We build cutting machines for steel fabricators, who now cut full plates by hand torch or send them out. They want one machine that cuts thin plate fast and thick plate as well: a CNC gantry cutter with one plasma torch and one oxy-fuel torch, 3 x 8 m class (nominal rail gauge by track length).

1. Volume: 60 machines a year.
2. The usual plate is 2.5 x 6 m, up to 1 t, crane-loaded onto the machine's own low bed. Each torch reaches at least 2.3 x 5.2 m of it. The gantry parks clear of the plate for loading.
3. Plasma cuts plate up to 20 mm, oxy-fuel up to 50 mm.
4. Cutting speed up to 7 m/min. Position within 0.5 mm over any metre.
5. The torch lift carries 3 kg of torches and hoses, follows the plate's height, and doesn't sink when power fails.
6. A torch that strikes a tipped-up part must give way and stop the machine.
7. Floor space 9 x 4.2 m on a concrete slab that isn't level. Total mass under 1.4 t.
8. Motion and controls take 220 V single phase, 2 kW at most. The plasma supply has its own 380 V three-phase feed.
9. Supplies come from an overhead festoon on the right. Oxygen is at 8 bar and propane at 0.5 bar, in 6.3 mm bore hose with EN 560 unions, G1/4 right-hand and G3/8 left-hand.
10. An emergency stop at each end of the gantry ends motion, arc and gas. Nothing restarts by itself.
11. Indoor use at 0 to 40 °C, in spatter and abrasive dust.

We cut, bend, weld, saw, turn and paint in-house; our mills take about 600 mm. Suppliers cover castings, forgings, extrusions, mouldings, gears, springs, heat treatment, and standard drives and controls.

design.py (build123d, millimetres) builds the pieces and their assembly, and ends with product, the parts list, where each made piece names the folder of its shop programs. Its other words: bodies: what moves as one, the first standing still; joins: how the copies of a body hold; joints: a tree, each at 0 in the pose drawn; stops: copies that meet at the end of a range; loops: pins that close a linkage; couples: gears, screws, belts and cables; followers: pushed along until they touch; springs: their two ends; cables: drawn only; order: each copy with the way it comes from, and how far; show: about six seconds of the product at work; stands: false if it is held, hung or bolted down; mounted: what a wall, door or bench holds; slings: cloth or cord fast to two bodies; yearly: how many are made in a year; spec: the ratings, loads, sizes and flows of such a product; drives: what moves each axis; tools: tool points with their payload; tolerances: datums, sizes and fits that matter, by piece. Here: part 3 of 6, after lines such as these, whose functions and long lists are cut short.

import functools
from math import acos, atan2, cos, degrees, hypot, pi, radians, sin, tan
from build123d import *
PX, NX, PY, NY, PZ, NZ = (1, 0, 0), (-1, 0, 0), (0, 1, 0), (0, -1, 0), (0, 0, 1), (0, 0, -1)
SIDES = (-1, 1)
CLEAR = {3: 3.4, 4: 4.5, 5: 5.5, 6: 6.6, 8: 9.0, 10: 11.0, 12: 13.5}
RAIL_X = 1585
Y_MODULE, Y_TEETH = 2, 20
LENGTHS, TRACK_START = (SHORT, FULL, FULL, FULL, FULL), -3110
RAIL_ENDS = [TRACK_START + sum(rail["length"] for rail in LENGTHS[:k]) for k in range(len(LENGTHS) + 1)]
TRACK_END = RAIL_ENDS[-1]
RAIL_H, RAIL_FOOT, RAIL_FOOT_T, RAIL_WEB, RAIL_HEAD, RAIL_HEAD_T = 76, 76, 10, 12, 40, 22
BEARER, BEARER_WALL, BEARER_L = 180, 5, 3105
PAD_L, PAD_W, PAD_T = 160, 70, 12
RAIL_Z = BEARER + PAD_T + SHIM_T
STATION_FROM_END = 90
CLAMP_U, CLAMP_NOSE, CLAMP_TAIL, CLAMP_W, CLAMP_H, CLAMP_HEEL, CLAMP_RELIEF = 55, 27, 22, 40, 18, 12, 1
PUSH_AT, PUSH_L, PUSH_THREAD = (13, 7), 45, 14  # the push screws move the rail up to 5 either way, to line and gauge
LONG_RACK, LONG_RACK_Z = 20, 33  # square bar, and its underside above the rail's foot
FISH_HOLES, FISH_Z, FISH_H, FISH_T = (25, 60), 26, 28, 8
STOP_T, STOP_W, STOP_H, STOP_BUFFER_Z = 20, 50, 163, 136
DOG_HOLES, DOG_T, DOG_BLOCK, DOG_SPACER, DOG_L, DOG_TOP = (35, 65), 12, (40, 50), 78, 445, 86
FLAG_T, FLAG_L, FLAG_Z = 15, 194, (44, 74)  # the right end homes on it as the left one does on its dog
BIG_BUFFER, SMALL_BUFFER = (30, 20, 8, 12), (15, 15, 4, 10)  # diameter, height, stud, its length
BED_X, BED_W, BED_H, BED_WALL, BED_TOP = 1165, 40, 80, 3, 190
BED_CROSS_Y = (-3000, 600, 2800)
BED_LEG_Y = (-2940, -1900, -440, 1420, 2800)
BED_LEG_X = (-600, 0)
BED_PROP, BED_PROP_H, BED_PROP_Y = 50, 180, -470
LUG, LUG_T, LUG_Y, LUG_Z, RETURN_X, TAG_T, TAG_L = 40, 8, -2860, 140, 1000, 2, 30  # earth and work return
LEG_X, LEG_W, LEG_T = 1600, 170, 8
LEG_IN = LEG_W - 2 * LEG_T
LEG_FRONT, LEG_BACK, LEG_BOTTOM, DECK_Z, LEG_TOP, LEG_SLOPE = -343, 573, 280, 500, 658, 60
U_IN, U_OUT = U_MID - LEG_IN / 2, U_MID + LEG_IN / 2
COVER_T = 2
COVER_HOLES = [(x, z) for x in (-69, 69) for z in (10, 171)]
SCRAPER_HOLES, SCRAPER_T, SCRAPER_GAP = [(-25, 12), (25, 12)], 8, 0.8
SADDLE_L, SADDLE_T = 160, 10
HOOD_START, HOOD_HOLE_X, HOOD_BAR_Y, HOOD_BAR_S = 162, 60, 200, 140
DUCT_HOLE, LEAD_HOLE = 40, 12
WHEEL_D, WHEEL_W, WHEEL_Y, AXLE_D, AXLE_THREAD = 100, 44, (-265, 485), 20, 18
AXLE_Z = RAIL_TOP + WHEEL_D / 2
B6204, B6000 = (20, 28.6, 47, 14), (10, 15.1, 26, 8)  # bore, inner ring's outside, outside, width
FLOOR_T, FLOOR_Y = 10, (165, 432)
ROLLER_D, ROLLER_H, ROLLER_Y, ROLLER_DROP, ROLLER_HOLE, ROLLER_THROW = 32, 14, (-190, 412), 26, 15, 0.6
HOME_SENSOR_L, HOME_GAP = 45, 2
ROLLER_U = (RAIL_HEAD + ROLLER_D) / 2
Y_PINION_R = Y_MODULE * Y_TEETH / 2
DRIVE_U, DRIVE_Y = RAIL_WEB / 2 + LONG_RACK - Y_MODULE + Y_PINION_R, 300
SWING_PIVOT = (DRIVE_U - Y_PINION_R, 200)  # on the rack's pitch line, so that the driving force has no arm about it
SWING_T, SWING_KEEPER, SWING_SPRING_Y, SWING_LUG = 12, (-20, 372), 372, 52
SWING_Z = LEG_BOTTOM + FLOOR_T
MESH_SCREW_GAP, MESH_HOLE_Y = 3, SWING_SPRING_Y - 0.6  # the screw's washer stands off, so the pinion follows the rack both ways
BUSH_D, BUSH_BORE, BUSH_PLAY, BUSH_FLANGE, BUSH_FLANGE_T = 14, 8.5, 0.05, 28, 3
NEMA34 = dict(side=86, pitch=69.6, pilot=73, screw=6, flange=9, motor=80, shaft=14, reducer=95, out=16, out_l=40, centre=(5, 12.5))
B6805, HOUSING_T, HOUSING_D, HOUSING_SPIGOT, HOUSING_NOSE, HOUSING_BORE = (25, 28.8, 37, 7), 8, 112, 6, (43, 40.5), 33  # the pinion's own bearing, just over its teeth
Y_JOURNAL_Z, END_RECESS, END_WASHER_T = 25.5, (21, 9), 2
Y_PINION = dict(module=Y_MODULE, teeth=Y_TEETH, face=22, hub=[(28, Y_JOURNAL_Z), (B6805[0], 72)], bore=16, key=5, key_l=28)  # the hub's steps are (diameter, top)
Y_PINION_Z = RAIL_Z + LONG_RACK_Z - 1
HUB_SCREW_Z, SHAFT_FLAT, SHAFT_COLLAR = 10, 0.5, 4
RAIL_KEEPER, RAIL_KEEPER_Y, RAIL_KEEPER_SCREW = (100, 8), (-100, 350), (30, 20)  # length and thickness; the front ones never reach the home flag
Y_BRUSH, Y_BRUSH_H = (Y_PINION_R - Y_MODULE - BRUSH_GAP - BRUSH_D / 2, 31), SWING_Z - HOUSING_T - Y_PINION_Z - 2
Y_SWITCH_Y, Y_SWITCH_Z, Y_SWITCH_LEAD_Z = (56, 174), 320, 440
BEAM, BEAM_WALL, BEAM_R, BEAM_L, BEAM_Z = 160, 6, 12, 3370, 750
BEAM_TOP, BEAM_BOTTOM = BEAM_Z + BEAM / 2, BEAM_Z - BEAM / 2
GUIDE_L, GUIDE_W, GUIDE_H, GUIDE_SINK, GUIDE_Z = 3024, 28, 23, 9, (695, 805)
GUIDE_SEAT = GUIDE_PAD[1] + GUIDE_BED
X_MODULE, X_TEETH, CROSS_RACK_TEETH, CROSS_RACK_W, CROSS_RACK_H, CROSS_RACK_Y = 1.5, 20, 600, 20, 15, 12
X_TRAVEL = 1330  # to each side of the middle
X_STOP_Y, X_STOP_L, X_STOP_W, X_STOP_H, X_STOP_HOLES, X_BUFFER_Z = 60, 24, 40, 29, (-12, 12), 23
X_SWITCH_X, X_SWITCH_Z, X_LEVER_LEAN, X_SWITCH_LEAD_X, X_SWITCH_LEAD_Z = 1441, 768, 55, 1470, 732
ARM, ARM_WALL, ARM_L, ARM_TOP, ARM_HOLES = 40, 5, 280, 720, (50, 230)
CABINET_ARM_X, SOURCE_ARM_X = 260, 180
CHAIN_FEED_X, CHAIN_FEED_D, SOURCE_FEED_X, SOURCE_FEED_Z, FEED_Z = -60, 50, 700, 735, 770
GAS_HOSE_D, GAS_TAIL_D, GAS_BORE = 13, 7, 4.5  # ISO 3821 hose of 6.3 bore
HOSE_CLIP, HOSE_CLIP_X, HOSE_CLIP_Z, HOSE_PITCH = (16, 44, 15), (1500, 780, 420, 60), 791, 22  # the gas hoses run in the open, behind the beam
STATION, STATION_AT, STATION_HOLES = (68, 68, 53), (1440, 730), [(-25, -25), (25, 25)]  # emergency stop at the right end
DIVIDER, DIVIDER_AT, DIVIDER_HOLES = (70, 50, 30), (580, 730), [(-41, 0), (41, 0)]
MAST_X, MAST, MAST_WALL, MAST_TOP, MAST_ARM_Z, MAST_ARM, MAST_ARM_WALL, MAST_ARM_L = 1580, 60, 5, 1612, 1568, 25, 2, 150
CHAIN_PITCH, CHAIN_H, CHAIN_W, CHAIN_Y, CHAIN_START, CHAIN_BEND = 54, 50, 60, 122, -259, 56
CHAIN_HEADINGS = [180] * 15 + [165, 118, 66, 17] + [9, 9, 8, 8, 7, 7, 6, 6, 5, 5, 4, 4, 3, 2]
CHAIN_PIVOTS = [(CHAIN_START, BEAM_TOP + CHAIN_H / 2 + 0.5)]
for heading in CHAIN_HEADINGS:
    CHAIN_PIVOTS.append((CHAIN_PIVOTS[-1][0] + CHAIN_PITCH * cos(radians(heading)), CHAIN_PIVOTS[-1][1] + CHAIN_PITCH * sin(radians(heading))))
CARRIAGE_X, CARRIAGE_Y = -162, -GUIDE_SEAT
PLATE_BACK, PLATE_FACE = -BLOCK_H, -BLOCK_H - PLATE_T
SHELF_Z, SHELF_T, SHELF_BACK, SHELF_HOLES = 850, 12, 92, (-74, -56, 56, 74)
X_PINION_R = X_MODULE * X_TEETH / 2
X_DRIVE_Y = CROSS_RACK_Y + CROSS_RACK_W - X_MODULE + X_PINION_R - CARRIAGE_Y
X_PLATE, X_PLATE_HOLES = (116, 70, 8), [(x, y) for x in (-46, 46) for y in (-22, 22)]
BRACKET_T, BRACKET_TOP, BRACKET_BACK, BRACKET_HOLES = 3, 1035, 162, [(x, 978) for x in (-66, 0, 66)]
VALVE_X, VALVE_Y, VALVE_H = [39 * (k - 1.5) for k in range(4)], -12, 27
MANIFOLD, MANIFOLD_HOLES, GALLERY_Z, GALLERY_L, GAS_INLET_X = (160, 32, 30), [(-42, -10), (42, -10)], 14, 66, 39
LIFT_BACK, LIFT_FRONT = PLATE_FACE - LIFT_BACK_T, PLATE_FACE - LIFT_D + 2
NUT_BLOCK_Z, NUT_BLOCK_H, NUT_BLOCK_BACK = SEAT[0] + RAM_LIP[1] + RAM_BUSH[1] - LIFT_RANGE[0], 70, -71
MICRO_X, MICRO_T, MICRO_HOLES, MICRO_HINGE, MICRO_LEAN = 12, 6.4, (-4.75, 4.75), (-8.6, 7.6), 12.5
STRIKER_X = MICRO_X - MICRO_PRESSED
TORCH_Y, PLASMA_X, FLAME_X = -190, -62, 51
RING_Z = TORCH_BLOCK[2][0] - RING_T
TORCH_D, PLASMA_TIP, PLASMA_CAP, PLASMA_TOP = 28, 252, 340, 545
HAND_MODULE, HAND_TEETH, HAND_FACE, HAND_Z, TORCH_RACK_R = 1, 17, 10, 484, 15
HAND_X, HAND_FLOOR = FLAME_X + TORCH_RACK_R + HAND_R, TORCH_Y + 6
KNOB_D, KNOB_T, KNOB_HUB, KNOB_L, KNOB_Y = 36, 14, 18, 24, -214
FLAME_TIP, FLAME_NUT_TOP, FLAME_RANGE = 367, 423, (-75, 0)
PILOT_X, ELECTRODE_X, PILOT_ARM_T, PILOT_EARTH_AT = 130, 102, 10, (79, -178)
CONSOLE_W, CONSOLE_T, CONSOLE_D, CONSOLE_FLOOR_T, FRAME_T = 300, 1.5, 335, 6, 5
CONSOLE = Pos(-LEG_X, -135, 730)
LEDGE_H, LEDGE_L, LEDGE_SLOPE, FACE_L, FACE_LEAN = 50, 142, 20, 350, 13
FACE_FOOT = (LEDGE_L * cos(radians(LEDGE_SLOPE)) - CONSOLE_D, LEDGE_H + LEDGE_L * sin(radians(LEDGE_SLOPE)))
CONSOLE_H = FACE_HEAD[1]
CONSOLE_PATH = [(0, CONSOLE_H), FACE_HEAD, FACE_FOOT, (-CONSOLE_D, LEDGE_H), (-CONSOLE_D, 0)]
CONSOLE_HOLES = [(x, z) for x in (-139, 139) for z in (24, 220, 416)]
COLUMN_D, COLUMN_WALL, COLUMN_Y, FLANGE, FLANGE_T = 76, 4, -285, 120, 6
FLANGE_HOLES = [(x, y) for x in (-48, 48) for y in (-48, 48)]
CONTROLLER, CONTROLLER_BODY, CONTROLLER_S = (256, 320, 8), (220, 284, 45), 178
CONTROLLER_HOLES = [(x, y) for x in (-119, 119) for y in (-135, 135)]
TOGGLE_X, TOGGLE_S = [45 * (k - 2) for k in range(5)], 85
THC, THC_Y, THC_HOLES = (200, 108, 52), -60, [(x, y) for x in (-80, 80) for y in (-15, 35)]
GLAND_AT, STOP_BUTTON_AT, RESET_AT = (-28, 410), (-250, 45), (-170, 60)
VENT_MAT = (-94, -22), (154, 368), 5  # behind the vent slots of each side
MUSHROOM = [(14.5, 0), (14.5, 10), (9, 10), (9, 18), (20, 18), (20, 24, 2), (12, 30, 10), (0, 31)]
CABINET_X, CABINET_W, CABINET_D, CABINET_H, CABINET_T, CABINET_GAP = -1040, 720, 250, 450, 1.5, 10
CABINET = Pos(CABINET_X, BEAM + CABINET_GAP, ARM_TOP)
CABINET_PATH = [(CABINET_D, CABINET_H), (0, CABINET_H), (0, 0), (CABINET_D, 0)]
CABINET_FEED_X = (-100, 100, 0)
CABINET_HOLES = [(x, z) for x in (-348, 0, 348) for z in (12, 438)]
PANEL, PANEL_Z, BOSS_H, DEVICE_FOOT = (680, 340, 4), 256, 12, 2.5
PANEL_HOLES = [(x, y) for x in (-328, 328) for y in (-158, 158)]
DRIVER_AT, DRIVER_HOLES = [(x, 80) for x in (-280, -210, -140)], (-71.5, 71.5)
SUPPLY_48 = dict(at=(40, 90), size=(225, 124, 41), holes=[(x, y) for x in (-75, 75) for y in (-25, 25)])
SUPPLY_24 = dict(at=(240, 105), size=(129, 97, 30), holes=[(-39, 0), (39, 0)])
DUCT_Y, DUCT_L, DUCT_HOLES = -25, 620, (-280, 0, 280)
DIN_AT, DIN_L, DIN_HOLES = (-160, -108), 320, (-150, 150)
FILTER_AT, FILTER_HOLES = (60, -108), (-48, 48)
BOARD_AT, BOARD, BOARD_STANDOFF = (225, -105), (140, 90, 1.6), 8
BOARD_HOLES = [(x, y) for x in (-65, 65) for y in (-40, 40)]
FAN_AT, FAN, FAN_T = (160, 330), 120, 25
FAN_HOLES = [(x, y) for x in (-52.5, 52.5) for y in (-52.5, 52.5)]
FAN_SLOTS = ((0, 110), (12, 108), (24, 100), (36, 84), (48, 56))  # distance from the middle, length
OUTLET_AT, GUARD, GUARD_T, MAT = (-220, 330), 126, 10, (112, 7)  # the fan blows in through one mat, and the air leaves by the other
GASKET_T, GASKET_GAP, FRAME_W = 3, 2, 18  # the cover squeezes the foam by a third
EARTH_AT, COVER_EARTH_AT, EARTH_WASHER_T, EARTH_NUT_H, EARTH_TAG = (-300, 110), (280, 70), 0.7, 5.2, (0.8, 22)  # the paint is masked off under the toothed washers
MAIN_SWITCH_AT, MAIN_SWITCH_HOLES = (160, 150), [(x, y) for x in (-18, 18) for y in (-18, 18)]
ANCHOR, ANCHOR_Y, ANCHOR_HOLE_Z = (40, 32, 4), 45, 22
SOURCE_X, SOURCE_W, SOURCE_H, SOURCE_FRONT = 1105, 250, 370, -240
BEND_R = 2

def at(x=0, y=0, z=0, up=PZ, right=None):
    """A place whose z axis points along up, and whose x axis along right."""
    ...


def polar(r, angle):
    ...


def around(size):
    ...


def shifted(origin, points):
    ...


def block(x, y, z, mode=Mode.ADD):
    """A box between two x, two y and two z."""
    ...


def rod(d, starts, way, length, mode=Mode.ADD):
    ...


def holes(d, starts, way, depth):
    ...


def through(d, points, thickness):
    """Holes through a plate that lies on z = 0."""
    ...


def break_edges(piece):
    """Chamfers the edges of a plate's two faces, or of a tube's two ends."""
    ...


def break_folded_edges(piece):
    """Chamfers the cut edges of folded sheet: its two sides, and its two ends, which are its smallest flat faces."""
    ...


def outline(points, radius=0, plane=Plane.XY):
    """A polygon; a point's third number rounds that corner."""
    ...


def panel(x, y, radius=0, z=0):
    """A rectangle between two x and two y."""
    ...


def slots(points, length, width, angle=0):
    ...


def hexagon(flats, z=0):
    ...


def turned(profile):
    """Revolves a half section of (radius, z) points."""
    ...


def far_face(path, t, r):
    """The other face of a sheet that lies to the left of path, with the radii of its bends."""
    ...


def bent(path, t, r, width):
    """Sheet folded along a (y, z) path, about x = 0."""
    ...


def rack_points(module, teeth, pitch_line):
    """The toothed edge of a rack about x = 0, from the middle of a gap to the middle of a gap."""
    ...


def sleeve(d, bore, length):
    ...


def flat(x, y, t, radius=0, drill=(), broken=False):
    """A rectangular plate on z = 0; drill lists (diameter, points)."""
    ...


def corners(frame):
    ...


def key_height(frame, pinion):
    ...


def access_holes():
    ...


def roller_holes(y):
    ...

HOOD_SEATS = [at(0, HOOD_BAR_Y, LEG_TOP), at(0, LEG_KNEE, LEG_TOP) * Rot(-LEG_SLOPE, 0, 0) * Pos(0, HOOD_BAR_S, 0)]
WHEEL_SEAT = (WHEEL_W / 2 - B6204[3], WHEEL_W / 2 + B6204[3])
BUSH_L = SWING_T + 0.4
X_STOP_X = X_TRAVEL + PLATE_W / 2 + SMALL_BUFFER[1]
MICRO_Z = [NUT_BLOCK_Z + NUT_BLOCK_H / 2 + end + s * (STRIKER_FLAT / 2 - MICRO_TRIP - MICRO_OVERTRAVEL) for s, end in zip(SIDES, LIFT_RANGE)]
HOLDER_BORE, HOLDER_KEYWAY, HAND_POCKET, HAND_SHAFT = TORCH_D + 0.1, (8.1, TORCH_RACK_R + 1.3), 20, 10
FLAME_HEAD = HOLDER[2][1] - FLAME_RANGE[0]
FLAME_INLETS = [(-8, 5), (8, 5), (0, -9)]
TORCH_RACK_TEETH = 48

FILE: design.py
def make_flame_torch():
    teeth = [(y, x + HAND_Z + 6 * pi * HAND_MODULE) for x, y in rack_points(HAND_MODULE, TORCH_RACK_TEETH, TORCH_RACK_R)]
    with BuildPart() as torch:  # racked barrel, valve head and three inlets with flashback arrestors
        turned([(0, 398), (11, 398), (11, FLAME_NUT_TOP), (TORCH_D / 2, FLAME_NUT_TOP), (TORCH_D / 2, FLAME_HEAD), (17, FLAME_HEAD), (17, FLAME_HEAD + 40), (15, FLAME_HEAD + 48), (0, FLAME_HEAD + 48)])
        block((TORCH_RACK_R - 1.5, TORCH_D), (-6, 6), (FLAME_NUT_TOP, FLAME_HEAD), Mode.SUBTRACT)
        extrude(outline([(10, teeth[0][1]), *teeth, (10, teeth[-1][1])], plane=Plane.XZ), amount=4, both=True)
        for angle in (205, 335, 270):
            way, level = (*polar(1, angle), 0), FLAME_HEAD + (36 if angle == 270 else 18)
            rod(9, [(0, 0, level)], way, 26)
            rod(18, [(*polar(24, angle), level)], way, 7)
        rod(9, [(*p, FLAME_HEAD + 48) for p in FLAME_INLETS], PZ, 18)
        rod(GAS_TAIL_D, [(*p, FLAME_HEAD + 48) for p in FLAME_INLETS], PZ, 82)
        rod(14, [(*p, FLAME_HEAD + 66) for p in FLAME_INLETS], PZ, 42)
        holes(GAS_BORE, [(*p, FLAME_HEAD + 10) for p in FLAME_INLETS], PZ, 120)
        holes(25, [(0, 0, FLAME_HEAD + 6)], PZ, 6)
        holes(6, [(0, 0, 398)], PZ, FLAME_HEAD + 8 - 398)
    return torch.part


def make_flame_nozzle():
    with BuildPart() as nozzle:  # with its nut, M22
        turned([(0.7, FLAME_TIP), (6, FLAME_TIP), (11, FLAME_TIP + 5), (13, FLAME_TIP + 24), (15, FLAME_TIP + 27), (15, FLAME_NUT_TOP), (11, FLAME_NUT_TOP), (11, 398), (0.7, 398)])
    return nozzle.part


def make_pilot_arm():
    with BuildPart() as arm:  # it rides on the torch's barrel, keyed by the rack, so the pilot stays by the nozzle
        extrude(outline([(32, -212, 14), (90, -212), (98, -200), (142, -200), (142, -180), (98, -180), (90, -170), (32, -170, 14)], 3), amount=PILOT_ARM_T, dir=PZ)
        through(TORCH_D + 0.3, [(FLAME_X, TORCH_Y)], PILOT_ARM_T)
        block((FLAME_X, FLAME_X + HOLDER_KEYWAY[1] + 0.2), [TORCH_Y + w for w in around(HOLDER_KEYWAY[0] + 0.3)], (0, PILOT_ARM_T), Mode.SUBTRACT)
        through(4, [PILOT_EARTH_AT], PILOT_ARM_T)
        through(8, [(PILOT_X, TORCH_Y)], PILOT_ARM_T)
        through(6, [(ELECTRODE_X, TORCH_Y)], PILOT_ARM_T)
        holes(4, [(x, TORCH_Y, PILOT_ARM_T / 2) for x in (FLAME_X, PILOT_X, ELECTRODE_X)], NY, 22)
    return arm.part


def make_pilot_valve():
    with BuildPart() as valve:
        turned([(2, 425), (4, 425), (4, 480), (7, 480), (7, 490), (5, 490), (5, 500), (8, 500), (8, 522), (5, 522), (5, 545), (7.5, 545), (7.5, 570), (GAS_TAIL_D / 2, 570), (GAS_TAIL_D / 2, 595), (2, 595)])
        rod(6, [(0, -7, 511)], NY, 11)
    return valve.part


def make_pilot_knob():
    with BuildPart() as knob:
        rod(18, [(0, 0, 0)], PZ, 10)
        fillet(knob.edges().sort_by(Axis.Z)[-1], 3)
        holes(6, [(0, 0, 0)], PZ, 6)
    return knob.part


def make_pilot_nozzle():
    with BuildPart() as nozzle:  # it screws on the valve's tube and leans toward the cutting nozzle
        rod(11, [(0, 0, 435)], NZ, 33)
        with Locations((0, 0, 402)):
            Sphere(5.4)
        rod(10, [(0, 0, 402)], (-0.55, 0, -0.83), 36)
        holes(8, [(0, 0, 435)], NZ, 10)
        holes(4, [(0, 0, 425)], NZ, 25)
        holes(5, [(0, 0, 402)], (-0.55, 0, -0.83), 37)
        holes(3, [(0, -6, 412)], PY, 12)  # air ports
    return nozzle.part


def make_spark_electrode():
    with BuildPart() as electrode:  # its wire ends 3 from the lip of the pilot nozzle
        turned([(0, 372), (1, 372), (1, 402), (3, 402), (3, 480), (0, 480)])
    return electrode.part


# ---------------------------------------------------------------- console

CONSOLE_IN = CONSOLE_W - 2 * CONSOLE_T
COLUMN_AT = COLUMN_Y - CONSOLE.position.Y
ON_FACE = at(0, *FACE_FOOT) * Rot(90 - FACE_LEAN, 0, 0) * Pos(0, CONTROLLER_S, 0)
ON_LEDGE = at(0, -CONSOLE_D, LEDGE_H) * Rot(LEDGE_SLOPE, 0, 0) * Pos(0, TOGGLE_S, 0)
ON_TOP = at(0, THC_Y, CONSOLE_H)


def make_column():
    return sleeve(COLUMN_D, COLUMN_D - 2 * COLUMN_WALL, CONSOLE.position.Z - FLANGE_T - DECK_Z)


def make_column_flange():
    return flat(around(FLANGE), around(FLANGE), FLANGE_T, 10, [(CLEAR[6], FLANGE_HOLES), (DUCT_HOLE, [(0, 0)])])


def make_console_shell():
    with BuildPart() as shell:
        bent(CONSOLE_PATH, CONSOLE_T, BEND_R, CONSOLE_W)
        break_folded_edges(shell)
        with Locations(ON_FACE):
            Box(CONTROLLER_BODY[0] + 2, CONTROLLER_BODY[1] + 2, 10, mode=Mode.SUBTRACT)
        for seat, d, points in ((ON_FACE, CLEAR[4], CONTROLLER_HOLES), (ON_LEDGE, 12.2, [(x, 0) for x in TOGGLE_X]), (ON_TOP, CLEAR[4], THC_HOLES)):
            with Locations(*[seat * Pos(x, y, 0) for x, y in points]):
                Cylinder(d / 2, 10, mode=Mode.SUBTRACT)
    return shell.part


def console_side(buttons=()):
    with BuildPart() as side:  # x toward the back, y upward
        extrude(outline([*far_face(CONSOLE_PATH, CONSOLE_T, BEND_R), (0, 0)]), amount=CONSOLE_T, dir=PZ)
        extrude(slots([(-58, 165 + 16 * k) for k in range(13)], 56, 6), amount=CONSOLE_T, mode=Mode.SUBTRACT)
        break_edges(side)
        through(16.2, [GLAND_AT], CONSOLE_T)
        for centre in buttons:
            through(22.3, [centre], CONSOLE_T)
    return side.part


def make_console_right_side():
    return console_side()


def make_console_left_side():
    return console_side([STOP_BUTTON_AT, RESET_AT])


def make_vent_mat():
    return flat(*VENT_MAT)


def make_console_floor():
    return flat(around(CONSOLE_IN), (CONSOLE_T - CONSOLE_D, 0), CONSOLE_FLOOR_T, drill=[(6, [(x, COLUMN_AT + y) for x, y in FLANGE_HOLES]), (DUCT_HOLE, [(0, COLUMN_AT)])])


def rear_frame(x, y, border, points, t=FRAME_T, hole=5):
    with BuildPart() as frame:
        extrude(panel(x, y), amount=t)
        extrude(panel((x[0] + border, x[1] - border), (y[0] + border, y[1] - border), 5), amount=t, mode=Mode.SUBTRACT)
        through(hole, points, t)
    return frame.part


def make_console_frame():
    return rear_frame(around(CONSOLE_IN), (CONSOLE_FLOOR_T, CONSOLE_H - CONSOLE_T), 19, CONSOLE_HOLES)


def make_console_cover():
    return flat(around(CONSOLE_W), (0, CONSOLE_H), CONSOLE_T, 2, [(CLEAR[5], CONSOLE_HOLES)], broken=True)


KEY_ROWS = [-66 - 15 * k for k in range(5)]
KEYS = {
    "white": [(x, y) for x in (-86, -71, -56) for y in KEY_ROWS] + [(-41, y) for y in KEY_ROWS[:4]] + [(x, y) for x in (-9, 6, 21) for y in KEY_ROWS[:3]] + [(x, y) for x in (51, 66, 81) for y in KEY_ROWS[:2]],
    "jog": [(x, y) for x in (51, 66, 81) for y in KEY_ROWS[2:4]],
    "soft": [(22 * (k - 3.5), -45) for k in range(8)],
}
SCREEN, BEZEL, SCREEN_Y, USB_AT = (168, 122), (198, 152), 56, (54, -136)


def make_controller():
    with BuildPart() as case:  # its flange lies on z = 0
        extrude(panel(around(CONTROLLER[0]), around(CONTROLLER[1]), 6), amount=CONTROLLER[2])
        chamfer(case.edges().group_by(Axis.Z)[-1], 2)
        block(around(CONTROLLER_BODY[0]), around(CONTROLLER_BODY[1]), (-CONTROLLER_BODY[2], 0))
        holes(4, [(x, y, 0) for x, y in CONTROLLER_HOLES], PZ, 7)
        block((USB_AT[0] - 6, USB_AT[0] + 6), (USB_AT[1] - 2.23, USB_AT[1] + 2.23), (-2, CONTROLLER[2]), Mode.SUBTRACT)  # USB A socket, over its spring tabs
        for x in (-60, 0, 60):
            block((x - 22, x + 22), (-110, -96), (-CONTROLLER_BODY[2] - 8, -CONTROLLER_BODY[2]))
    return case.part


def make_bezel():
    with BuildPart() as bezel:
        extrude(panel(around(BEZEL[0]), around(BEZEL[1]), 3), amount=2)
        extrude(panel(around(SCREEN[0]), around(SCREEN[1])), amount=2, mode=Mode.SUBTRACT)
        extrude(slots([(0, -86)], 168, 8), amount=1)
    return bezel.part


def make_screen():
    return flat(around(SCREEN[0] - 3), around(SCREEN[1] - 3), 1)


def keys(points, w, h):
    with BuildPart() as caps:
        with BuildSketch():
            with Locations(*points):
                RectangleRounded(w, h, 2)
        extrude(amount=1.5)
    return caps.part


def round_keys(points, d, height):
    with BuildPart() as caps:
        rod(d, [(x, y, 0) for x, y in points], PZ, height)
        fillet(caps.edges().group_by(Axis.Z)[-1], 1)
    return caps.part


def make_usb_stick():
    with BuildPart() as stick:
        block((-6, 6), (-2.25, 2.25), (-10, 0))
        extrude(panel((-8, 8), (-4, 4), 2), amount=30)
    return stick.part


def make_toggle():
    with BuildPart() as switch:  # the panel's face is z = 0
        block((-8, 8), (-14, 14), (-22, -CONSOLE_T))
        rod(12, [(0, 0, -CONSOLE_T)], PZ, 10)
        rod(4.5, [(0, 0, 6)], (0, -0.2, 0.98), 18)
    return switch.part


def panel_button(head):
    with BuildPart() as button:  # 22 mm, IEC 60947-5-1; the panel's face is z = 0
        turned([(0, -48), (10.5, -48), (10.5, -16), (11, -16), (11, 0), *head])
    return button.part


def make_stop_button():
    return panel_button(MUSHROOM)


def make_reset_button():
    return panel_button([(14.5, 0), (14.5, 10, 1), (11.5, 10), (11.5, 9), (0, 9)])


def make_gland():
    with BuildPart() as gland:  # M16, the panel's face is z = 0
        extrude(hexagon(20), amount=5)
        turned([(4, -8), (8, -8), (8, 5), (10, 5), (10, 16), (6.5, 21), (4, 21)])
        holes(8, [(0, 0, 0)], PZ, 5)
    return gland.part


def make_height_controller():
    w, d, h = THC
    with BuildPart() as case:
        extrude(Plane.XZ * panel(around(w), (0, h), 3), amount=d / 2, both=True)
        holes(4, [(x, y, 0) for x, y in THC_HOLES], PZ, 8)
    return case.part


# ---------------------------------------------------------------- cabinet

CABINET_IN = (CABINET_W - 2 * CABINET_T, CABINET_H - 2 * CABINET_T)
CABINET_BOLTS = [(s * CABINET_ARM_X, y - CABINET_GAP) for s in SIDES for y in ARM_HOLES]


def make_cabinet_shell():
    with BuildPart() as shell:
        bent(CABINET_PATH, CABINET_T, BEND_R, CABINET_W)
        break_folded_edges(shell)
        through(CLEAR[8], CABINET_BOLTS, CABINET_T)
        through(CLEAR[6], [EARTH_AT], CABINET_T)
        holes(DUCT_HOLE, [(x, 0, FEED_Z - ARM_TOP) for x in CABINET_FEED_X], PY, CABINET_T)
    return shell.part


def make_cabinet_side():
    with BuildPart() as side:
        extrude(outline(far_face(CABINET_PATH, CABINET_T, BEND_R)), amount=CABINET_T, dir=PZ)
    return side.part


def grille(centre, t):
    """Slots and screw holes for a 120 fan or its filter."""
    for y, length in FAN_SLOTS:
        extrude(slots(shifted(centre, [(0, s * y) for s in (SIDES if y else (0,))]), length, 7), amount=t, mode=Mode.SUBTRACT)
    through(CLEAR[4], shifted(centre, FAN_HOLES), t)


def make_filter_guard():
    with BuildPart() as guard:
        extrude(panel(around(GUARD), around(GUARD), 8), amount=GUARD_T)
        through(MAT[0], [(0, 0)], MAT[1])
        grille((0, 0), GUARD_T)
    return guard.part


def make_filter_mat():
    with BuildPart() as mat:
        rod(MAT[0], [(0, 0, 0)], PZ, MAT[1])
    return mat.part


def make_earth_tag():
    t, length = EARTH_TAG
    with BuildPart() as tag:  # its barrel points along +x
        extrude(slots([(3, 0)], 18, 12), amount=t)
        rod(5, [(10, 0, 2.6)], PX, length - 10)
        through(6.4, [(0, 0)], t)
    return tag.part


def make_fan_side():
    with BuildPart() as side:
        add(make_cabinet_side())
        grille(FAN_AT, CABINET_T)
        through(CLEAR[4], shifted(MAIN_SWITCH_AT, MAIN_SWITCH_HOLES), CABINET_T)
        through(10, [MAIN_SWITCH_AT], CABINET_T)
    return side.part


def make_cable_anchor():
    length, height, t = ANCHOR  # a tie through its hole takes the pull of the cables that lie on it
    return flat(around(length), (0, height), t, drill=[(8, [(0, ANCHOR_HOLE_Z)])])


def make_main_switch():
    with BuildPart() as body:  # the panel's face is z = 0
        extrude(panel(around(43), around(43), 2, -CABINET_T), amount=-30)
        holes(4, [(x, y, -CABINET_T) for x, y in MAIN_SWITCH_HOLES], NZ, 12)
        holes(6, [(0, 0, -CABINET_T)], NZ, 5)
    return body.part


def make_main_switch_knob():
    with BuildPart() as front:  # plate, knob and shaft
        extrude(panel(around(48), around(48), 3), amount=5)
        rod(29, [(0, 0, 5)], PZ, 3)
        extrude(slots([(0, 0)], 34, 8, 90), amount=25)
        rod(6, [(0, 0, 0)], NZ, CABINET_T + 5)
        through(CLEAR[4], MAIN_SWITCH_HOLES, 5)
    return front.part


def make_cabinet_frame():
    return rear_frame(around(CABINET_IN[0]), (CABINET_T, CABINET_H - CABINET_T), FRAME_W, CABINET_HOLES)


def make_cover_gasket():
    return rear_frame(around(CABINET_IN[0]), (CABINET_T, CABINET_H - CABINET_T), FRAME_W, CABINET_HOLES, GASKET_T, CLEAR[5])


def make_cabinet_cover():
    with BuildPart() as cover:
        add(flat(around(CABINET_W), (0, CABINET_H), CABINET_T, 2, [(CLEAR[5], CABINET_HOLES), (CLEAR[6], [COVER_EARTH_AT])], broken=True))
        grille(OUTLET_AT, CABINET_T)
    return cover.part


DRIVER_SCREWS = [(x, y + b) for x, y in DRIVER_AT for b in DRIVER_HOLES]
PANEL_SCREWS = [*((x, DUCT_Y) for x in DUCT_HOLES), *((DIN_AT[0] + x, DIN_AT[1]) for x in DIN_HOLES), *((FILTER_AT[0] + x, FILTER_AT[1]) for x in FILTER_HOLES)]
SUPPLY_SCREWS = [p for supply in (SUPPLY_48, SUPPLY_24) for p in shifted(supply["at"], supply["holes"])]


def make_mounting_panel():
    return flat(around(PANEL[0]), around(PANEL[1]), PANEL[2], 4, [(CLEAR[6], PANEL_HOLES), (4, DRIVER_SCREWS + PANEL_SCREWS), (CLEAR[4], SUPPLY_SCREWS), (3, shifted(BOARD_AT, BOARD_HOLES))])


def make_panel_boss():
    return sleeve(14, 6, BOSS_H)


def make_driver():
    with BuildPart() as driver:  # it stands on its edge, heat sink toward -x, plugs on top
        block((-26, 26), around(151), (0, DEVICE_FOOT))
        block((-8, 26), around(132), (0, 97))
        for z in range(12, 97, 12):
            block((-26, -8), around(132), (z - 1, z + 1))
        block((6, 18), (-58, -14), (97, 109))
        block((6, 18), (14, 58), (97, 109))
        through(CLEAR[4], [(0, y) for y in DRIVER_HOLES], DEVICE_FOOT)
    return driver.part


def make_supply(supply):
    length, width, height = supply["size"]
    with BuildPart() as case:  # screw terminals at +x
        block(around(length), around(width), (0, height))
        block((length / 2 - 16, length / 2), (8 - width / 2, width / 2 - 8), (18, height), Mode.SUBTRACT)
        extrude(Pos(0, 0, height) * slots([(x, 0) for x in range(-40, 31, 10)], width - 30, 4, 90), amount=-1, mode=Mode.SUBTRACT)
        holes(4, [(x, y, 0) for x, y in supply["holes"]], PZ, 5)
    return case.part


def make_duct():
    with BuildPart() as duct:
        block(around(DUCT_L), (-20, 20), (0, 40))
        block(around(DUCT_L), (-18, 18), (DEVICE_FOOT, 40), Mode.SUBTRACT)
        with Locations((0, 0, 25)):
            with GridLocations(20, 1, 30, 1):
                Box(10, 42, 30, mode=Mode.SUBTRACT)
        through(CLEAR[4], [(x, 0) for x in DUCT_HOLES], DEVICE_FOOT)
    return duct.part


def make_din_rail():
    half = [(13.5, 0), (13.5, 6.5), (17.5, 6.5), (17.5, 7.5), (12.5, 7.5), (12.5, 1)]
    with BuildPart() as rail:  # EN 60715 top hat, 35 x 7.5
        extrude(outline(half + [(-y, z) for y, z in half[::-1]], plane=Plane.YZ), amount=DIN_L / 2, both=True)
        through(CLEAR[4], [(x, 0) for x in DIN_HOLES], 1)
    return rail.part


def din_device(width, length, shoulder, height, poles):
    with BuildPart() as device:  # it hooks behind the flanges of an EN 60715 rail
        block(around(width), around(length), (4, shoulder))
        block(around(width), around(length / 2), (shoulder, height))
        block(around(width), (-17.5, 17.5), (6.5, 7.5), Mode.SUBTRACT)
        block(around(width), (-16.8, 16.8), (4, 7.5), Mode.SUBTRACT)
        holes(min(6, width / poles - 2), [(width * (k + 0.5) / poles - width / 2, s * 0.38 * length, shoulder) for k in range(poles) for s in SIDES], NZ, 5)
    return device.part


def make_filter():
    with BuildPart() as can:
        block((-54, 54), (-25, 25), (0, DEVICE_FOOT))
        extrude(panel((-40, 40), (-25, 25), 4), amount=36)
        through(CLEAR[4], [(x, 0) for x in FILTER_HOLES], DEVICE_FOOT)
    return can.part


def make_relay_board():
    return flat(around(BOARD[0]), around(BOARD[1]), BOARD[2], drill=[(3.2, BOARD_HOLES)])


def make_standoff():
    with BuildPart() as standoff:
        extrude(hexagon(5.5), amount=BOARD_STANDOFF)
        rod(3, [(0, 0, 0)], NZ, 6)
        holes(3, [(0, 0, BOARD_STANDOFF)], NZ, 6)
    return standoff.part


def make_fan():
    with BuildPart() as fan:
        extrude(panel(around(FAN), around(FAN), 6), amount=FAN_T)
        through(FAN - 5, [(0, 0)], FAN_T)
        through(CLEAR[4], FAN_HOLES, FAN_T)
        rod(42, [(0, 0, 2)], PZ, FAN_T - 2)
        block(around(FAN - 2), (-3, 3), (FAN_T - 3, FAN_T))
        block((-3, 3), around(FAN - 2), (FAN_T - 3, FAN_T))
        with Locations(*[Rot(0, 0, 360 * k / 7) * Pos(37, 0, 11) * Rot(30, 0, 0) for k in range(7)]):
            Box(36, 26, 1.2)
    return fan.part


def make_grommet(hole, bore, wall, overlap=3):
    lip = hole / 2 + overlap
    with BuildPart() as grommet:
        turned([(bore / 2, -2), (lip - 1, -2), (lip, -1), (lip, 0), (hole / 2, 0), (hole / 2, wall), (lip, wall), (lip, wall + 1), (lip - 1, wall + 2), (bore / 2, wall + 2)])
    return grommet.part


# ---------------------------------------------------------------- plasma source

SOURCE_BOLTS = [(s * SOURCE_ARM_X, y - ARM_L / 2) for s in SIDES for y in ARM_HOLES]
SOURCE_HANDLE_X, SOURCE_PANEL = 158, 30
SOURCE_SOCKETS = [(-70, 215), (0, 215), (70, 215)]


def make_source_case():
    with BuildPart() as case:
        extrude(outline([(SOURCE_FRONT, 0), (225, 0), (238, 240), (203, SOURCE_H), (SOURCE_FRONT, SOURCE_H)], plane=Plane.XZ), amount=SOURCE_W / 2, both=True)
        chamfer(case.edges().filter_by(Axis.X).group_by(Axis.Z)[-1], 8)
        for s in SIDES:
            side = s * SOURCE_W / 2
            block((SOURCE_FRONT, 240), (side, side - s), (222, 224), Mode.SUBTRACT)
            for z in range(60, 181, 15):
                block((105, 180), (side, side - 3 * s), (z, z + 6), Mode.SUBTRACT)
        holes(8, [(x, y, 0) for x, y in SOURCE_BOLTS], PZ, 14)
    return case.part


def make_source_front():
    x = SOURCE_FRONT - SOURCE_PANEL
    with BuildPart() as front:  # panel with knobs and sockets, the handles' feet and the case's screws
        extrude(outline([(x, 0), (SOURCE_FRONT, 0), (SOURCE_FRONT, SOURCE_H), (x + 14, SOURCE_H), (x, SOURCE_H - 40)], plane=Plane.XZ), amount=SOURCE_W / 2, both=True)
        rod(26, [(x, y, 290) for y in (-70, 0, 70)], NX, 18)
        rod(30, [(x, y, z) for y, z in SOURCE_SOCKETS], NX, 26)
        for z in range(30, 161, 18):
            block((x, x + 4), (-100, 100), (z, z + 9), Mode.SUBTRACT)
        for s in SIDES:
            for end in SIDES:
                block((s * SOURCE_HANDLE_X - 16, s * SOURCE_HANDLE_X + 16), (end * 85, end * 112), (SOURCE_H, SOURCE_H + 42))
            rod(9, [(x, s * SOURCE_W / 2, z) for x, z in ((-215, 315), (-218, 235), (-222, 175), (-15, 230), (188, 295), (196, 225), (194, 168), (-222, 40), (194, 40))], (0, s, 0), 2)
    return front.part


def make_source_handles():
    with BuildPart() as handles:
        rod(20, [(s * SOURCE_HANDLE_X, -85, SOURCE_H + 30) for s in SIDES], PY, 170)
    return handles.part


# ---------------------------------------------------------------- where each copy stands

def on_track(s, u, y, z, up=PZ):
    """A place beside the rail of side s; up's x counts outward."""
    return at(s * (RAIL_X + u), y, z, (s * up[0], up[1], up[2]))


def lying(s, z, t):
    """A flat piece drawn in u and y, turned over for the left side."""
    return at(RAIL_X, 0, z) if s > 0 else at(-RAIL_X, 0, z + t, NZ, NX)


def riding(x=0, y=0, z=0, up=PZ, right=None):
    """A place on the cross carriage."""
    return at(CARRIAGE_X + x, CARRIAGE_Y + y, z, up, right)


def upright(x, y=0, z=0):
    """A flat piece drawn along the track and upward, from x on."""
    return at(x, y, z, PX, PY)


def over(seats, points, z=0, flip=False):
    """Places at points of each seat, z above it."""
    return [seat * Pos(x, y, z) * Rot(180 * flip, 0, 0) for seat in seats for x, y in points]


def spun(angle):
    return Rot(0, 0, angle)


RAIL_Y = [(a + b) / 2 for a, b in zip(RAIL_ENDS, RAIL_ENDS[1:])]
JOINT_Y = RAIL_ENDS[1:-1]
STATIONS = [y + k * (rail["length"] / 2 - STATION_FROM_END) for y, rail in zip(RAIL_Y, LENGTHS) for k in (-1, 0, 1)]
TRACK_ENDS = ((-1, TRACK_START), (1, TRACK_END))
Y_RANGE = (TRACK_START - 2 + BIG_BUFFER[1] - LEG_FRONT + COVER_T, TRACK_END + 2 - BIG_BUFFER[1] - LEG_BACK - COVER_T)
X_RANGE = (-X_TRAVEL - CARRIAGE_X, X_TRAVEL - CARRIAGE_X)
WEB_IN = -RAIL_WEB / 2


def across(x, t, y, z, end=1):
    """A flat piece of thickness t about x, drawn from y toward that end of the track."""
    return at(x - end * t / 2, y, z, (end, 0, 0), (0, end, 0))


def mesh_angle(toward, along, gap, module, radius):
    """Turns a pinion, whose rack lies at the angle toward, so that a tooth enters the gap that lies at gap on the rack."""
    return toward + along * degrees(gap % (pi * module) / radius)


ON_LONG_DRIVE = [on_track(s, DRIVE_U, DRIVE_Y, SWING_Z + SWING_T) for s in SIDES]
ON_CROSS_DRIVE = [riding(0, X_DRIVE_Y, SHELF_Z + SHELF_T + X_PLATE[2])]

LONG_OUTPUT = [seat * spun(mesh_angle(90 + 90 * s, s, DRIVE_Y - TRACK_START, Y_MODULE, Y_PINION_R)) for s, seat in zip(SIDES, ON_LONG_DRIVE)]
CROSS_OUTPUT = [ON_CROSS_DRIVE[0] * spun(mesh_angle(270, -1, CARRIAGE_X, X_MODULE, X_PINION_R))]


def drive_places(name, seats, outputs, frame, pinion, pinion_z, plate_t):
    """Reducer, motor, pinion, key and screws of one kind of rack drive."""
    drop, motor = pinion_z - seats[0].position.Z, frame["reducer"]
    return {
        f"{name} reducer": seats,
        f"{name} reducer output": outputs,
        f"{name} reducer input": over(seats, [(0, 0)], motor),
        f"{name} motor": over(seats, [(0, 0)], motor),
        f"{name} rotor": over(seats, [(0, 0)], motor),
        f"{name} hub screw": [seat * at(frame["shaft"] / 2 - SHAFT_FLAT + frame["screw"], 0, motor - HUB_SCREW_Z, PX) for seat in seats],
        f"{name} motor screw": over(seats, corners(frame), motor + frame["flange"]),
        f"{name} reducer screw": over(seats, corners(frame), -plate_t, True),
        f"{name} pinion": over(outputs, [(0, 0)], drop),
        f"{name} key": over(outputs, [(frame["out"] / 2 - 0.6 * pinion["key"], 0)], key_height(frame, pinion)),
    }


ON_CLAMP = [on_track(s, k * CLAMP_U, y, RAIL_Z) * spun(90 - 90 * s * k) for s in SIDES for y in STATIONS for k in SIDES]
ON_HOME = [on_track(1, *roller_holes(ROLLER_Y[0])[0], LEG_BOTTOM)]
ON_LONG_PINION = over(LONG_OUTPUT, [(0, 0)], Y_PINION_Z - SWING_Z - SWING_T)
END_FACES = [at(s * LEG_X, y, LEG_BOTTOM, (0, end, 0), (-end, 0, 0)) for s in SIDES for end, y in ((-1, LEG_FRONT), (1, LEG_BACK))]
ON_LUG = [at(s * x, LUG_Y, LUG_Z, PZ, (s * way, 0, 0)) for s in SIDES for x, way in ((BED_X + (BED_W + LUG) / 2, 1), (RAIL_X - (BEARER + LUG) / 2, -1))]
ON_LUG += [at(RETURN_X, BED_CROSS_Y[0] - (BED_W + LUG) / 2, LUG_Z, PZ, NY)]
ON_WHEEL = [on_track(s, -WHEEL_W / 2, y, AXLE_Z, PX) for s in SIDES for y in WHEEL_Y]
ON_RAIL_KEEPER = [at(s * (LEG_X - LEG_W / 2), y, LEG_BOTTOM, (-s, 0, 0), (0, -s, 0)) for s in SIDES for y in RAIL_KEEPER_Y]
ON_ROLLER = [on_track(-1, k * ROLLER_U, y, LEG_BOTTOM) for k in (1, -1) for y in ROLLER_Y]
ON_HOOD = [Pos(s * LEG_X, 0, 0) * seat for s in SIDES for seat in HOOD_SEATS]
ON_SWITCH = [at(LEG_W / 2 - LEG_X, y, Y_SWITCH_Z, PX, PZ) for y in Y_SWITCH_Y] + [at(s * X_SWITCH_X, -GUIDE_SEAT, X_SWITCH_Z, NY, (s, 0, 0)) for s in SIDES]
LEVER_ANGLES = (180, 180, -90 - X_LEVER_LEAN, 90 + X_LEVER_LEAN)
LEVER_WAYS = (1, -1, 1, -1)
ON_GUIDE = [at(0, -GUIDE_SEAT, z, NY) for z in GUIDE_Z]
ON_BED = [at(0, 0, z, NY, (s, 0, 0)) for s, z in zip(SIDES, GUIDE_Z)]
ON_HOSE_CLIP = [at(x, BEAM, HOSE_CLIP_Z, PY) for x in HOSE_CLIP_X]
ON_STATION, ON_DIVIDER = ([at(x, BEAM, z, PY, NX)] for x, z in (STATION_AT, DIVIDER_AT))
ON_CROSS_RACK = [at(0, CROSS_RACK_Y, BEAM_TOP)]
ON_CROSS_STOP = [at(s * X_STOP_X, X_STOP_Y, BEAM_TOP, PZ, (s, 0, 0)) for s in SIDES]
ON_MAST = at(MAST_X, BEAM / 2, BEAM_TOP)
ARM_X = [CABINET_X + s * CABINET_ARM_X for s in SIDES] + [SOURCE_X + s * SOURCE_ARM_X for s in SIDES]
ON_LINK = [at(x, CHAIN_Y, z) * Rot(0, -heading, 0) for (x, z), heading in zip(CHAIN_PIVOTS, CHAIN_HEADINGS + [0])]
ON_PLATE = [riding(0, PLATE_BACK, 0, NY)]
ON_LIFTER = [riding(0, PLATE_FACE, 0, NY)]
ON_MANIFOLD = [riding(0, VALVE_Y, BRACKET_TOP)]
ON_INLET = [ON_MANIFOLD[0] * at(s * GAS_INLET_X, MANIFOLD[1] / 2, GALLERY_Z, PY) for s in SIDES]
ON_VALVE = over(ON_MANIFOLD, [(x, 0) for x in VALVE_X], MANIFOLD[2])
ON_MICRO = [riding(MICRO_X, LIFT_BACK - MICRO_T, MICRO_Z[0], PY, NZ), riding(MICRO_X, LIFT_BACK, MICRO_Z[1], NY, PZ)]
ON_STRIKER = [riding(STRIKER_X, NUT_BLOCK_BACK, NUT_BLOCK_Z + NUT_BLOCK_H / 2, PY)]
ON_RING = [riding(PLASMA_X, TORCH_Y, RING_Z)]
ON_PLASMA = [riding(PLASMA_X, TORCH_Y, PLASMA_TIP)]
ON_HAND = riding(HAND_X, HAND_FLOOR, HAND_Z, NY)
ON_KNOB = riding(HAND_X, KNOB_Y, HAND_Z, NY)
ON_COLUMN = [CONSOLE * Pos(0, COLUMN_AT, 0)]
ON_KEYPAD = [CONSOLE * ON_FACE * Pos(0, 0, CONTROLLER[2])]
ON_THC = [CONSOLE * ON_TOP * at(0, -THC[1] / 2, THC[2] / 2, NY)]
ON_BUTTON = [CONSOLE * at(-CONSOLE_W / 2, *p, NX) for p in (STOP_BUTTON_AT, RESET_AT)]
ON_GLAND = [CONSOLE * at(s * CONSOLE_W / 2, *GLAND_AT, (s, 0, 0)) for s in (1, -1)]
CONSOLE_BACK, CABINET_BACK = [CONSOLE * at(up=PY, right=NX)], [CABINET * at(0, CABINET_D, 0, PY, NX)]
UNDER_PANEL = [CABINET * at(0, CABINET_T + BOSS_H, PANEL_Z, PY, NX)]
ON_PANEL = over(UNDER_PANEL, [(0, 0)], PANEL[2])
ON_DIN = over(ON_PANEL, [DIN_AT])
ON_FAN = [CABINET * upright(CABINET_T - CABINET_W / 2, *FAN_AT)]
ON_GUARD = over(ON_FAN, [(0, 0)], -CABINET_T, True) + over(CABINET_BACK, [OUTLET_AT], CABINET_T)
ON_EARTH = over([CABINET], [EARTH_AT], CABINET_T) + over(CABINET_BACK, [COVER_EARTH_AT], 0, True)
ON_EARTH_TAG = [seat * Pos(0, 0, EARTH_WASHER_T + EARTH_NUT_H) * spun(a) for seat, a in zip(ON_EARTH, (0, 180))]
ON_MAIN_SWITCH = CABINET * at(-CABINET_W / 2, *MAIN_SWITCH_AT, NX)
HERE = [(0, 0)]
DIN_DEVICES = {"Breaker": (36, 84, 50, 74, 2), "Fuse holder": (18, 78, 46, 64, 1), "Contactor": (45, 76, 62, 84, 4), "Safety relay": (22.5, 99, 90, 114, 4), "Terminals": (130, 48, 40, 44, 26)}
DIN_X = {"Breaker": -122, "Fuse holder": -92, "Contactor": -57, "Safety relay": -20, "Terminals": 65}

PLACES = {
    "Bearer": [on_track(s, 0, TRACK_START + k * BEARER_L, BEARER / 2, PY) for s in SIDES for k in (0, 1)],
    "Track post": [on_track(s, 0, y, 0) for s in SIDES for y in STATIONS[-3:]],
    "Rail pad": [on_track(s, 0, y, BEARER) for s in SIDES for y in STATIONS],
    "Rail shim": [on_track(s, 0, y, BEARER + PAD_T) for s in SIDES for y in STATIONS],
    "Rail": [on_track(s, 0, y, RAIL_Z) for s in SIDES for y in RAIL_Y[1:]],
    "Short rail": [on_track(s, 0, RAIL_Y[0], RAIL_Z) for s in SIDES],
    "Rail clamp": ON_CLAMP,
    "Clamp screw": over(ON_CLAMP, HERE, CLAMP_H),
    "Push screw": [seat * at(RAIL_FOOT / 2 - CLAMP_U + PUSH_L, *PUSH_AT, PX) for seat in ON_CLAMP],
    "Long rack": [on_track(s, -WEB_IN, y, RAIL_Z + LONG_RACK_Z) * spun(-90 * s) for s in SIDES for y in RAIL_Y[1:]],
    "Short rack": [on_track(s, -WEB_IN, RAIL_Y[0], RAIL_Z + LONG_RACK_Z) * spun(-90 * s) for s in SIDES],
    "Long rack screw": [on_track(s, WEB_IN, y + b, RAIL_Z + LONG_RACK_Z + LONG_RACK / 2, NX) for s in SIDES for y, rail in zip(RAIL_Y, LENGTHS) for b in rail["holes"]],
    "Fishplate": [on_track(s, WEB_IN, y, RAIL_Z + FISH_Z, NX) for s in SIDES for y in JOINT_Y],
    "Fishplate screw": [on_track(s, WEB_IN - FISH_T, y + k * b, RAIL_Z + FISH_Z, NX) for s in SIDES for y in JOINT_Y for k in SIDES for b in FISH_HOLES],
    "End stop": [across(s * (RAIL_X + WEB_IN - STOP_T / 2), STOP_T, y, RAIL_Z, end) for s in SIDES for end, y in TRACK_ENDS],
    "End stop screw": [on_track(s, WEB_IN - STOP_T, y - end * b, RAIL_Z + FISH_Z, NX) for s in SIDES for end, y in TRACK_ENDS for b in FISH_HOLES],
    "Track buffer": [on_track(s, WEB_IN - STOP_T / 2, y + 2 * end, RAIL_Z + STOP_BUFFER_Z, (0, -end, 0)) for s in SIDES for end, y in TRACK_ENDS],
    "Dog spacer": [on_track(-1, WEB_IN - STOP_T, y + end * STOP_W / 2, RAIL_Z + sum(DOG_HOLES) / 2, NX) for end, y in TRACK_ENDS],
    "Dog": [across(STOP_T + DOG_SPACER + DOG_T / 2 - RAIL_X - WEB_IN, DOG_T, y, RAIL_Z, end) for end, y in TRACK_ENDS],
    "Dog screw": [on_track(-1, WEB_IN - STOP_T - DOG_SPACER - DOG_T, y + end * STOP_W / 2, RAIL_Z + z, NX) for end, y in TRACK_ENDS for z in DOG_HOLES],
    "Home flag": [across(RAIL_X + WEB_IN - STOP_T - FLAG_T / 2, FLAG_T, TRACK_START, RAIL_Z, -1)],
    "Home flag screw": [on_track(1, WEB_IN - STOP_T - FLAG_T, TRACK_START - STOP_W / 2, RAIL_Z + z, NX) for z in DOG_HOLES],
    "Bed side": [at(s * BED_X, BED_CROSS_Y[0] - BED_W / 2, BED_TOP - BED_H / 2, PY) for s in SIDES],
    "Bed cross member": [at(BED_W / 2 - BED_X, y, BED_TOP - BED_H / 2, PX) for y in BED_CROSS_Y],
    "Bed spine": [at(0, BED_CROSS_Y[0] + BED_W / 2, BED_TOP - BED_H / 2, PY)],
    "Bed leg": [at(s * BED_X, y, 0) for s in SIDES for y in BED_LEG_Y] + [at(x, BED_CROSS_Y[2], 0) for x in BED_LEG_X],
    "Bed prop": [at(-(BED_W + BED_PROP) / 2, BED_PROP_Y, 0)],
    "Earth lug": ON_LUG,
    "Ring terminal": over(ON_LUG, HERE, LUG_T),
    "Lug screw": over(ON_LUG, HERE, LUG_T + TAG_T),
    "Switch plate": [upright(LEG_IN / 2 - LEG_X)],
    "Inner plate": [upright(LEG_X - LEG_W / 2)],
    "Outer plate": [upright(-LEG_X - LEG_W / 2), upright(LEG_X + LEG_IN / 2)],
    "Console deck": [at(-LEG_X, 0, DECK_Z - LEG_T)],
    "Deck": [at(LEG_X, 0, DECK_Z - LEG_T)],
    "Riser": [at(s * LEG_X, LEG_T, DECK_Z, NY) for s in SIDES],
    "Saddle": [at(s * LEG_X, 0, LEG_TOP - SADDLE_T) for s in SIDES],
    "Bulkhead": over(END_FACES, HERE, -LEG_T),
    "Roller bar": [lying(s, LEG_BOTTOM, FLOOR_T) for s in SIDES],
    "Drive floor": [lying(s, LEG_BOTTOM, FLOOR_T) for s in SIDES],
    "Hood bar": over(ON_HOOD, HERE, -LEG_T),
    "Hood": [at(s * LEG_X) for s in SIDES],
    "Hood screw": over(ON_HOOD, [(s * HOOD_HOLE_X, 0) for s in SIDES], COVER_T),
    "End cover": END_FACES,
    "End cover screw": over(END_FACES, COVER_HOLES, COVER_T),
    "Scraper": over(END_FACES, HERE, -LEG_T - SCRAPER_T),
    "Scraper screw": over(END_FACES, SCRAPER_HOLES),
    "Rail keeper": ON_RAIL_KEEPER,
    "Rail keeper screw": over(ON_RAIL_KEEPER, [(s * RAIL_KEEPER_SCREW[0], RAIL_KEEPER_SCREW[1]) for s in SIDES], RAIL_KEEPER[1]),
    "Wheel": ON_WHEEL,
    "Wheel bearing inner": [seat * Pos(0, 0, WHEEL_SEAT[0] + k * B6204[3]) for seat in ON_WHEEL for k in (0, 1)],
    "Wheel bearing outer": [seat * Pos(0, 0, WHEEL_SEAT[0] + k * B6204[3]) for seat in ON_WHEEL for k in (0, 1)],
    "Circlip": over(ON_WHEEL, HERE, WHEEL_SEAT[1]),
    "Axle": over(ON_WHEEL, HERE, WHEEL_W / 2 + U_IN - LEG_T),
    "Short spacer": over(ON_WHEEL, HERE, WHEEL_W / 2 + U_IN),
    "Long spacer": over(ON_WHEEL, HERE, WHEEL_SEAT[1]),
    "Axle washer": [at(s * LEG_X + k * LEG_W / 2, y, AXLE_Z, (k, 0, 0)) for s in SIDES for y in WHEEL_Y for k in SIDES],
    "Axle screw": [at(s * LEG_X + k * (LEG_W / 2 + 2), y, AXLE_Z, (k, 0, 0)) for s in SIDES for y in WHEEL_Y for k in SIDES],
    "Roller stud": ON_ROLLER,
    "Side roller": [seat * Pos(0, 0, -ROLLER_DROP) * spun(180 * (k > 1)) for k, seat in enumerate(ON_ROLLER)],
    "Roller washer": over(ON_ROLLER, HERE, FLOOR_T),
    "Roller nut": over(ON_ROLLER, HERE, FLOOR_T + 2.5),
    "Deck plug": [at(x - LEG_X, y, DECK_Z - LEG_T) for x, y in access_holes()],
    "Home sensor": over(ON_HOME, HERE, RAIL_Z + FLAG_Z[1] + HOME_GAP - LEG_BOTTOM),
    "Home sensor washer": over(ON_HOME, HERE, FLOOR_T) + over(ON_HOME, HERE, 0, True),
    "Home sensor nut": over(ON_HOME, HERE, FLOOR_T + 2.5) + over(ON_HOME, HERE, -2.5, True),
    "Swing plate": [lying(s, SWING_Z, SWING_T) for s in SIDES],
    "Pivot bush": [on_track(s, *p, SWING_Z) for s in SIDES for p in (SWING_PIVOT, SWING_KEEPER)],
    "Pivot screw": [on_track(s, *p, SWING_Z + BUSH_L + BUSH_FLANGE_T) for s in SIDES for p in (SWING_PIVOT, SWING_KEEPER)],
    "Mesh spring": [on_track(s, SWING_LUG, SWING_SPRING_Y, SWING_Z + SWING_T / 2, PX) for s in SIDES],
    "Mesh screw": [on_track(s, U_OUT + LEG_T + MESH_SCREW_GAP + 1.6, SWING_SPRING_Y, SWING_Z + SWING_T / 2, PX) for s in SIDES],
    "Mesh washer": [on_track(s, U_OUT + LEG_T + MESH_SCREW_GAP, SWING_SPRING_Y, SWING_Z + SWING_T / 2, PX) for s in SIDES],
    **drive_places("Long", ON_LONG_DRIVE, LONG_OUTPUT, NEMA34, Y_PINION, Y_PINION_Z, SWING_T + HOUSING_T),
    "Long pinion screw": over(ON_LONG_PINION, HERE, END_RECESS[1] - END_WASHER_T, True),
    "End washer": over(ON_LONG_PINION, HERE, END_RECESS[1], True),
    "Pinion housing": over(ON_LONG_DRIVE, HERE, -SWING_T),
    "Pinion bearing inner": over(ON_LONG_PINION, HERE, Y_JOURNAL_Z),
    "Pinion bearing outer": over(ON_LONG_PINION, HERE, Y_JOURNAL_Z),
    "Long brush": [seat * Pos(-s * Y_BRUSH[0], k * Y_BRUSH[1], -SWING_T - HOUSING_T) * Rot(180, 0, 0) for s, seat in zip(SIDES, ON_LONG_DRIVE) for k in SIDES],
    "Limit switch": ON_SWITCH,
    "Limit switch head": ON_SWITCH,
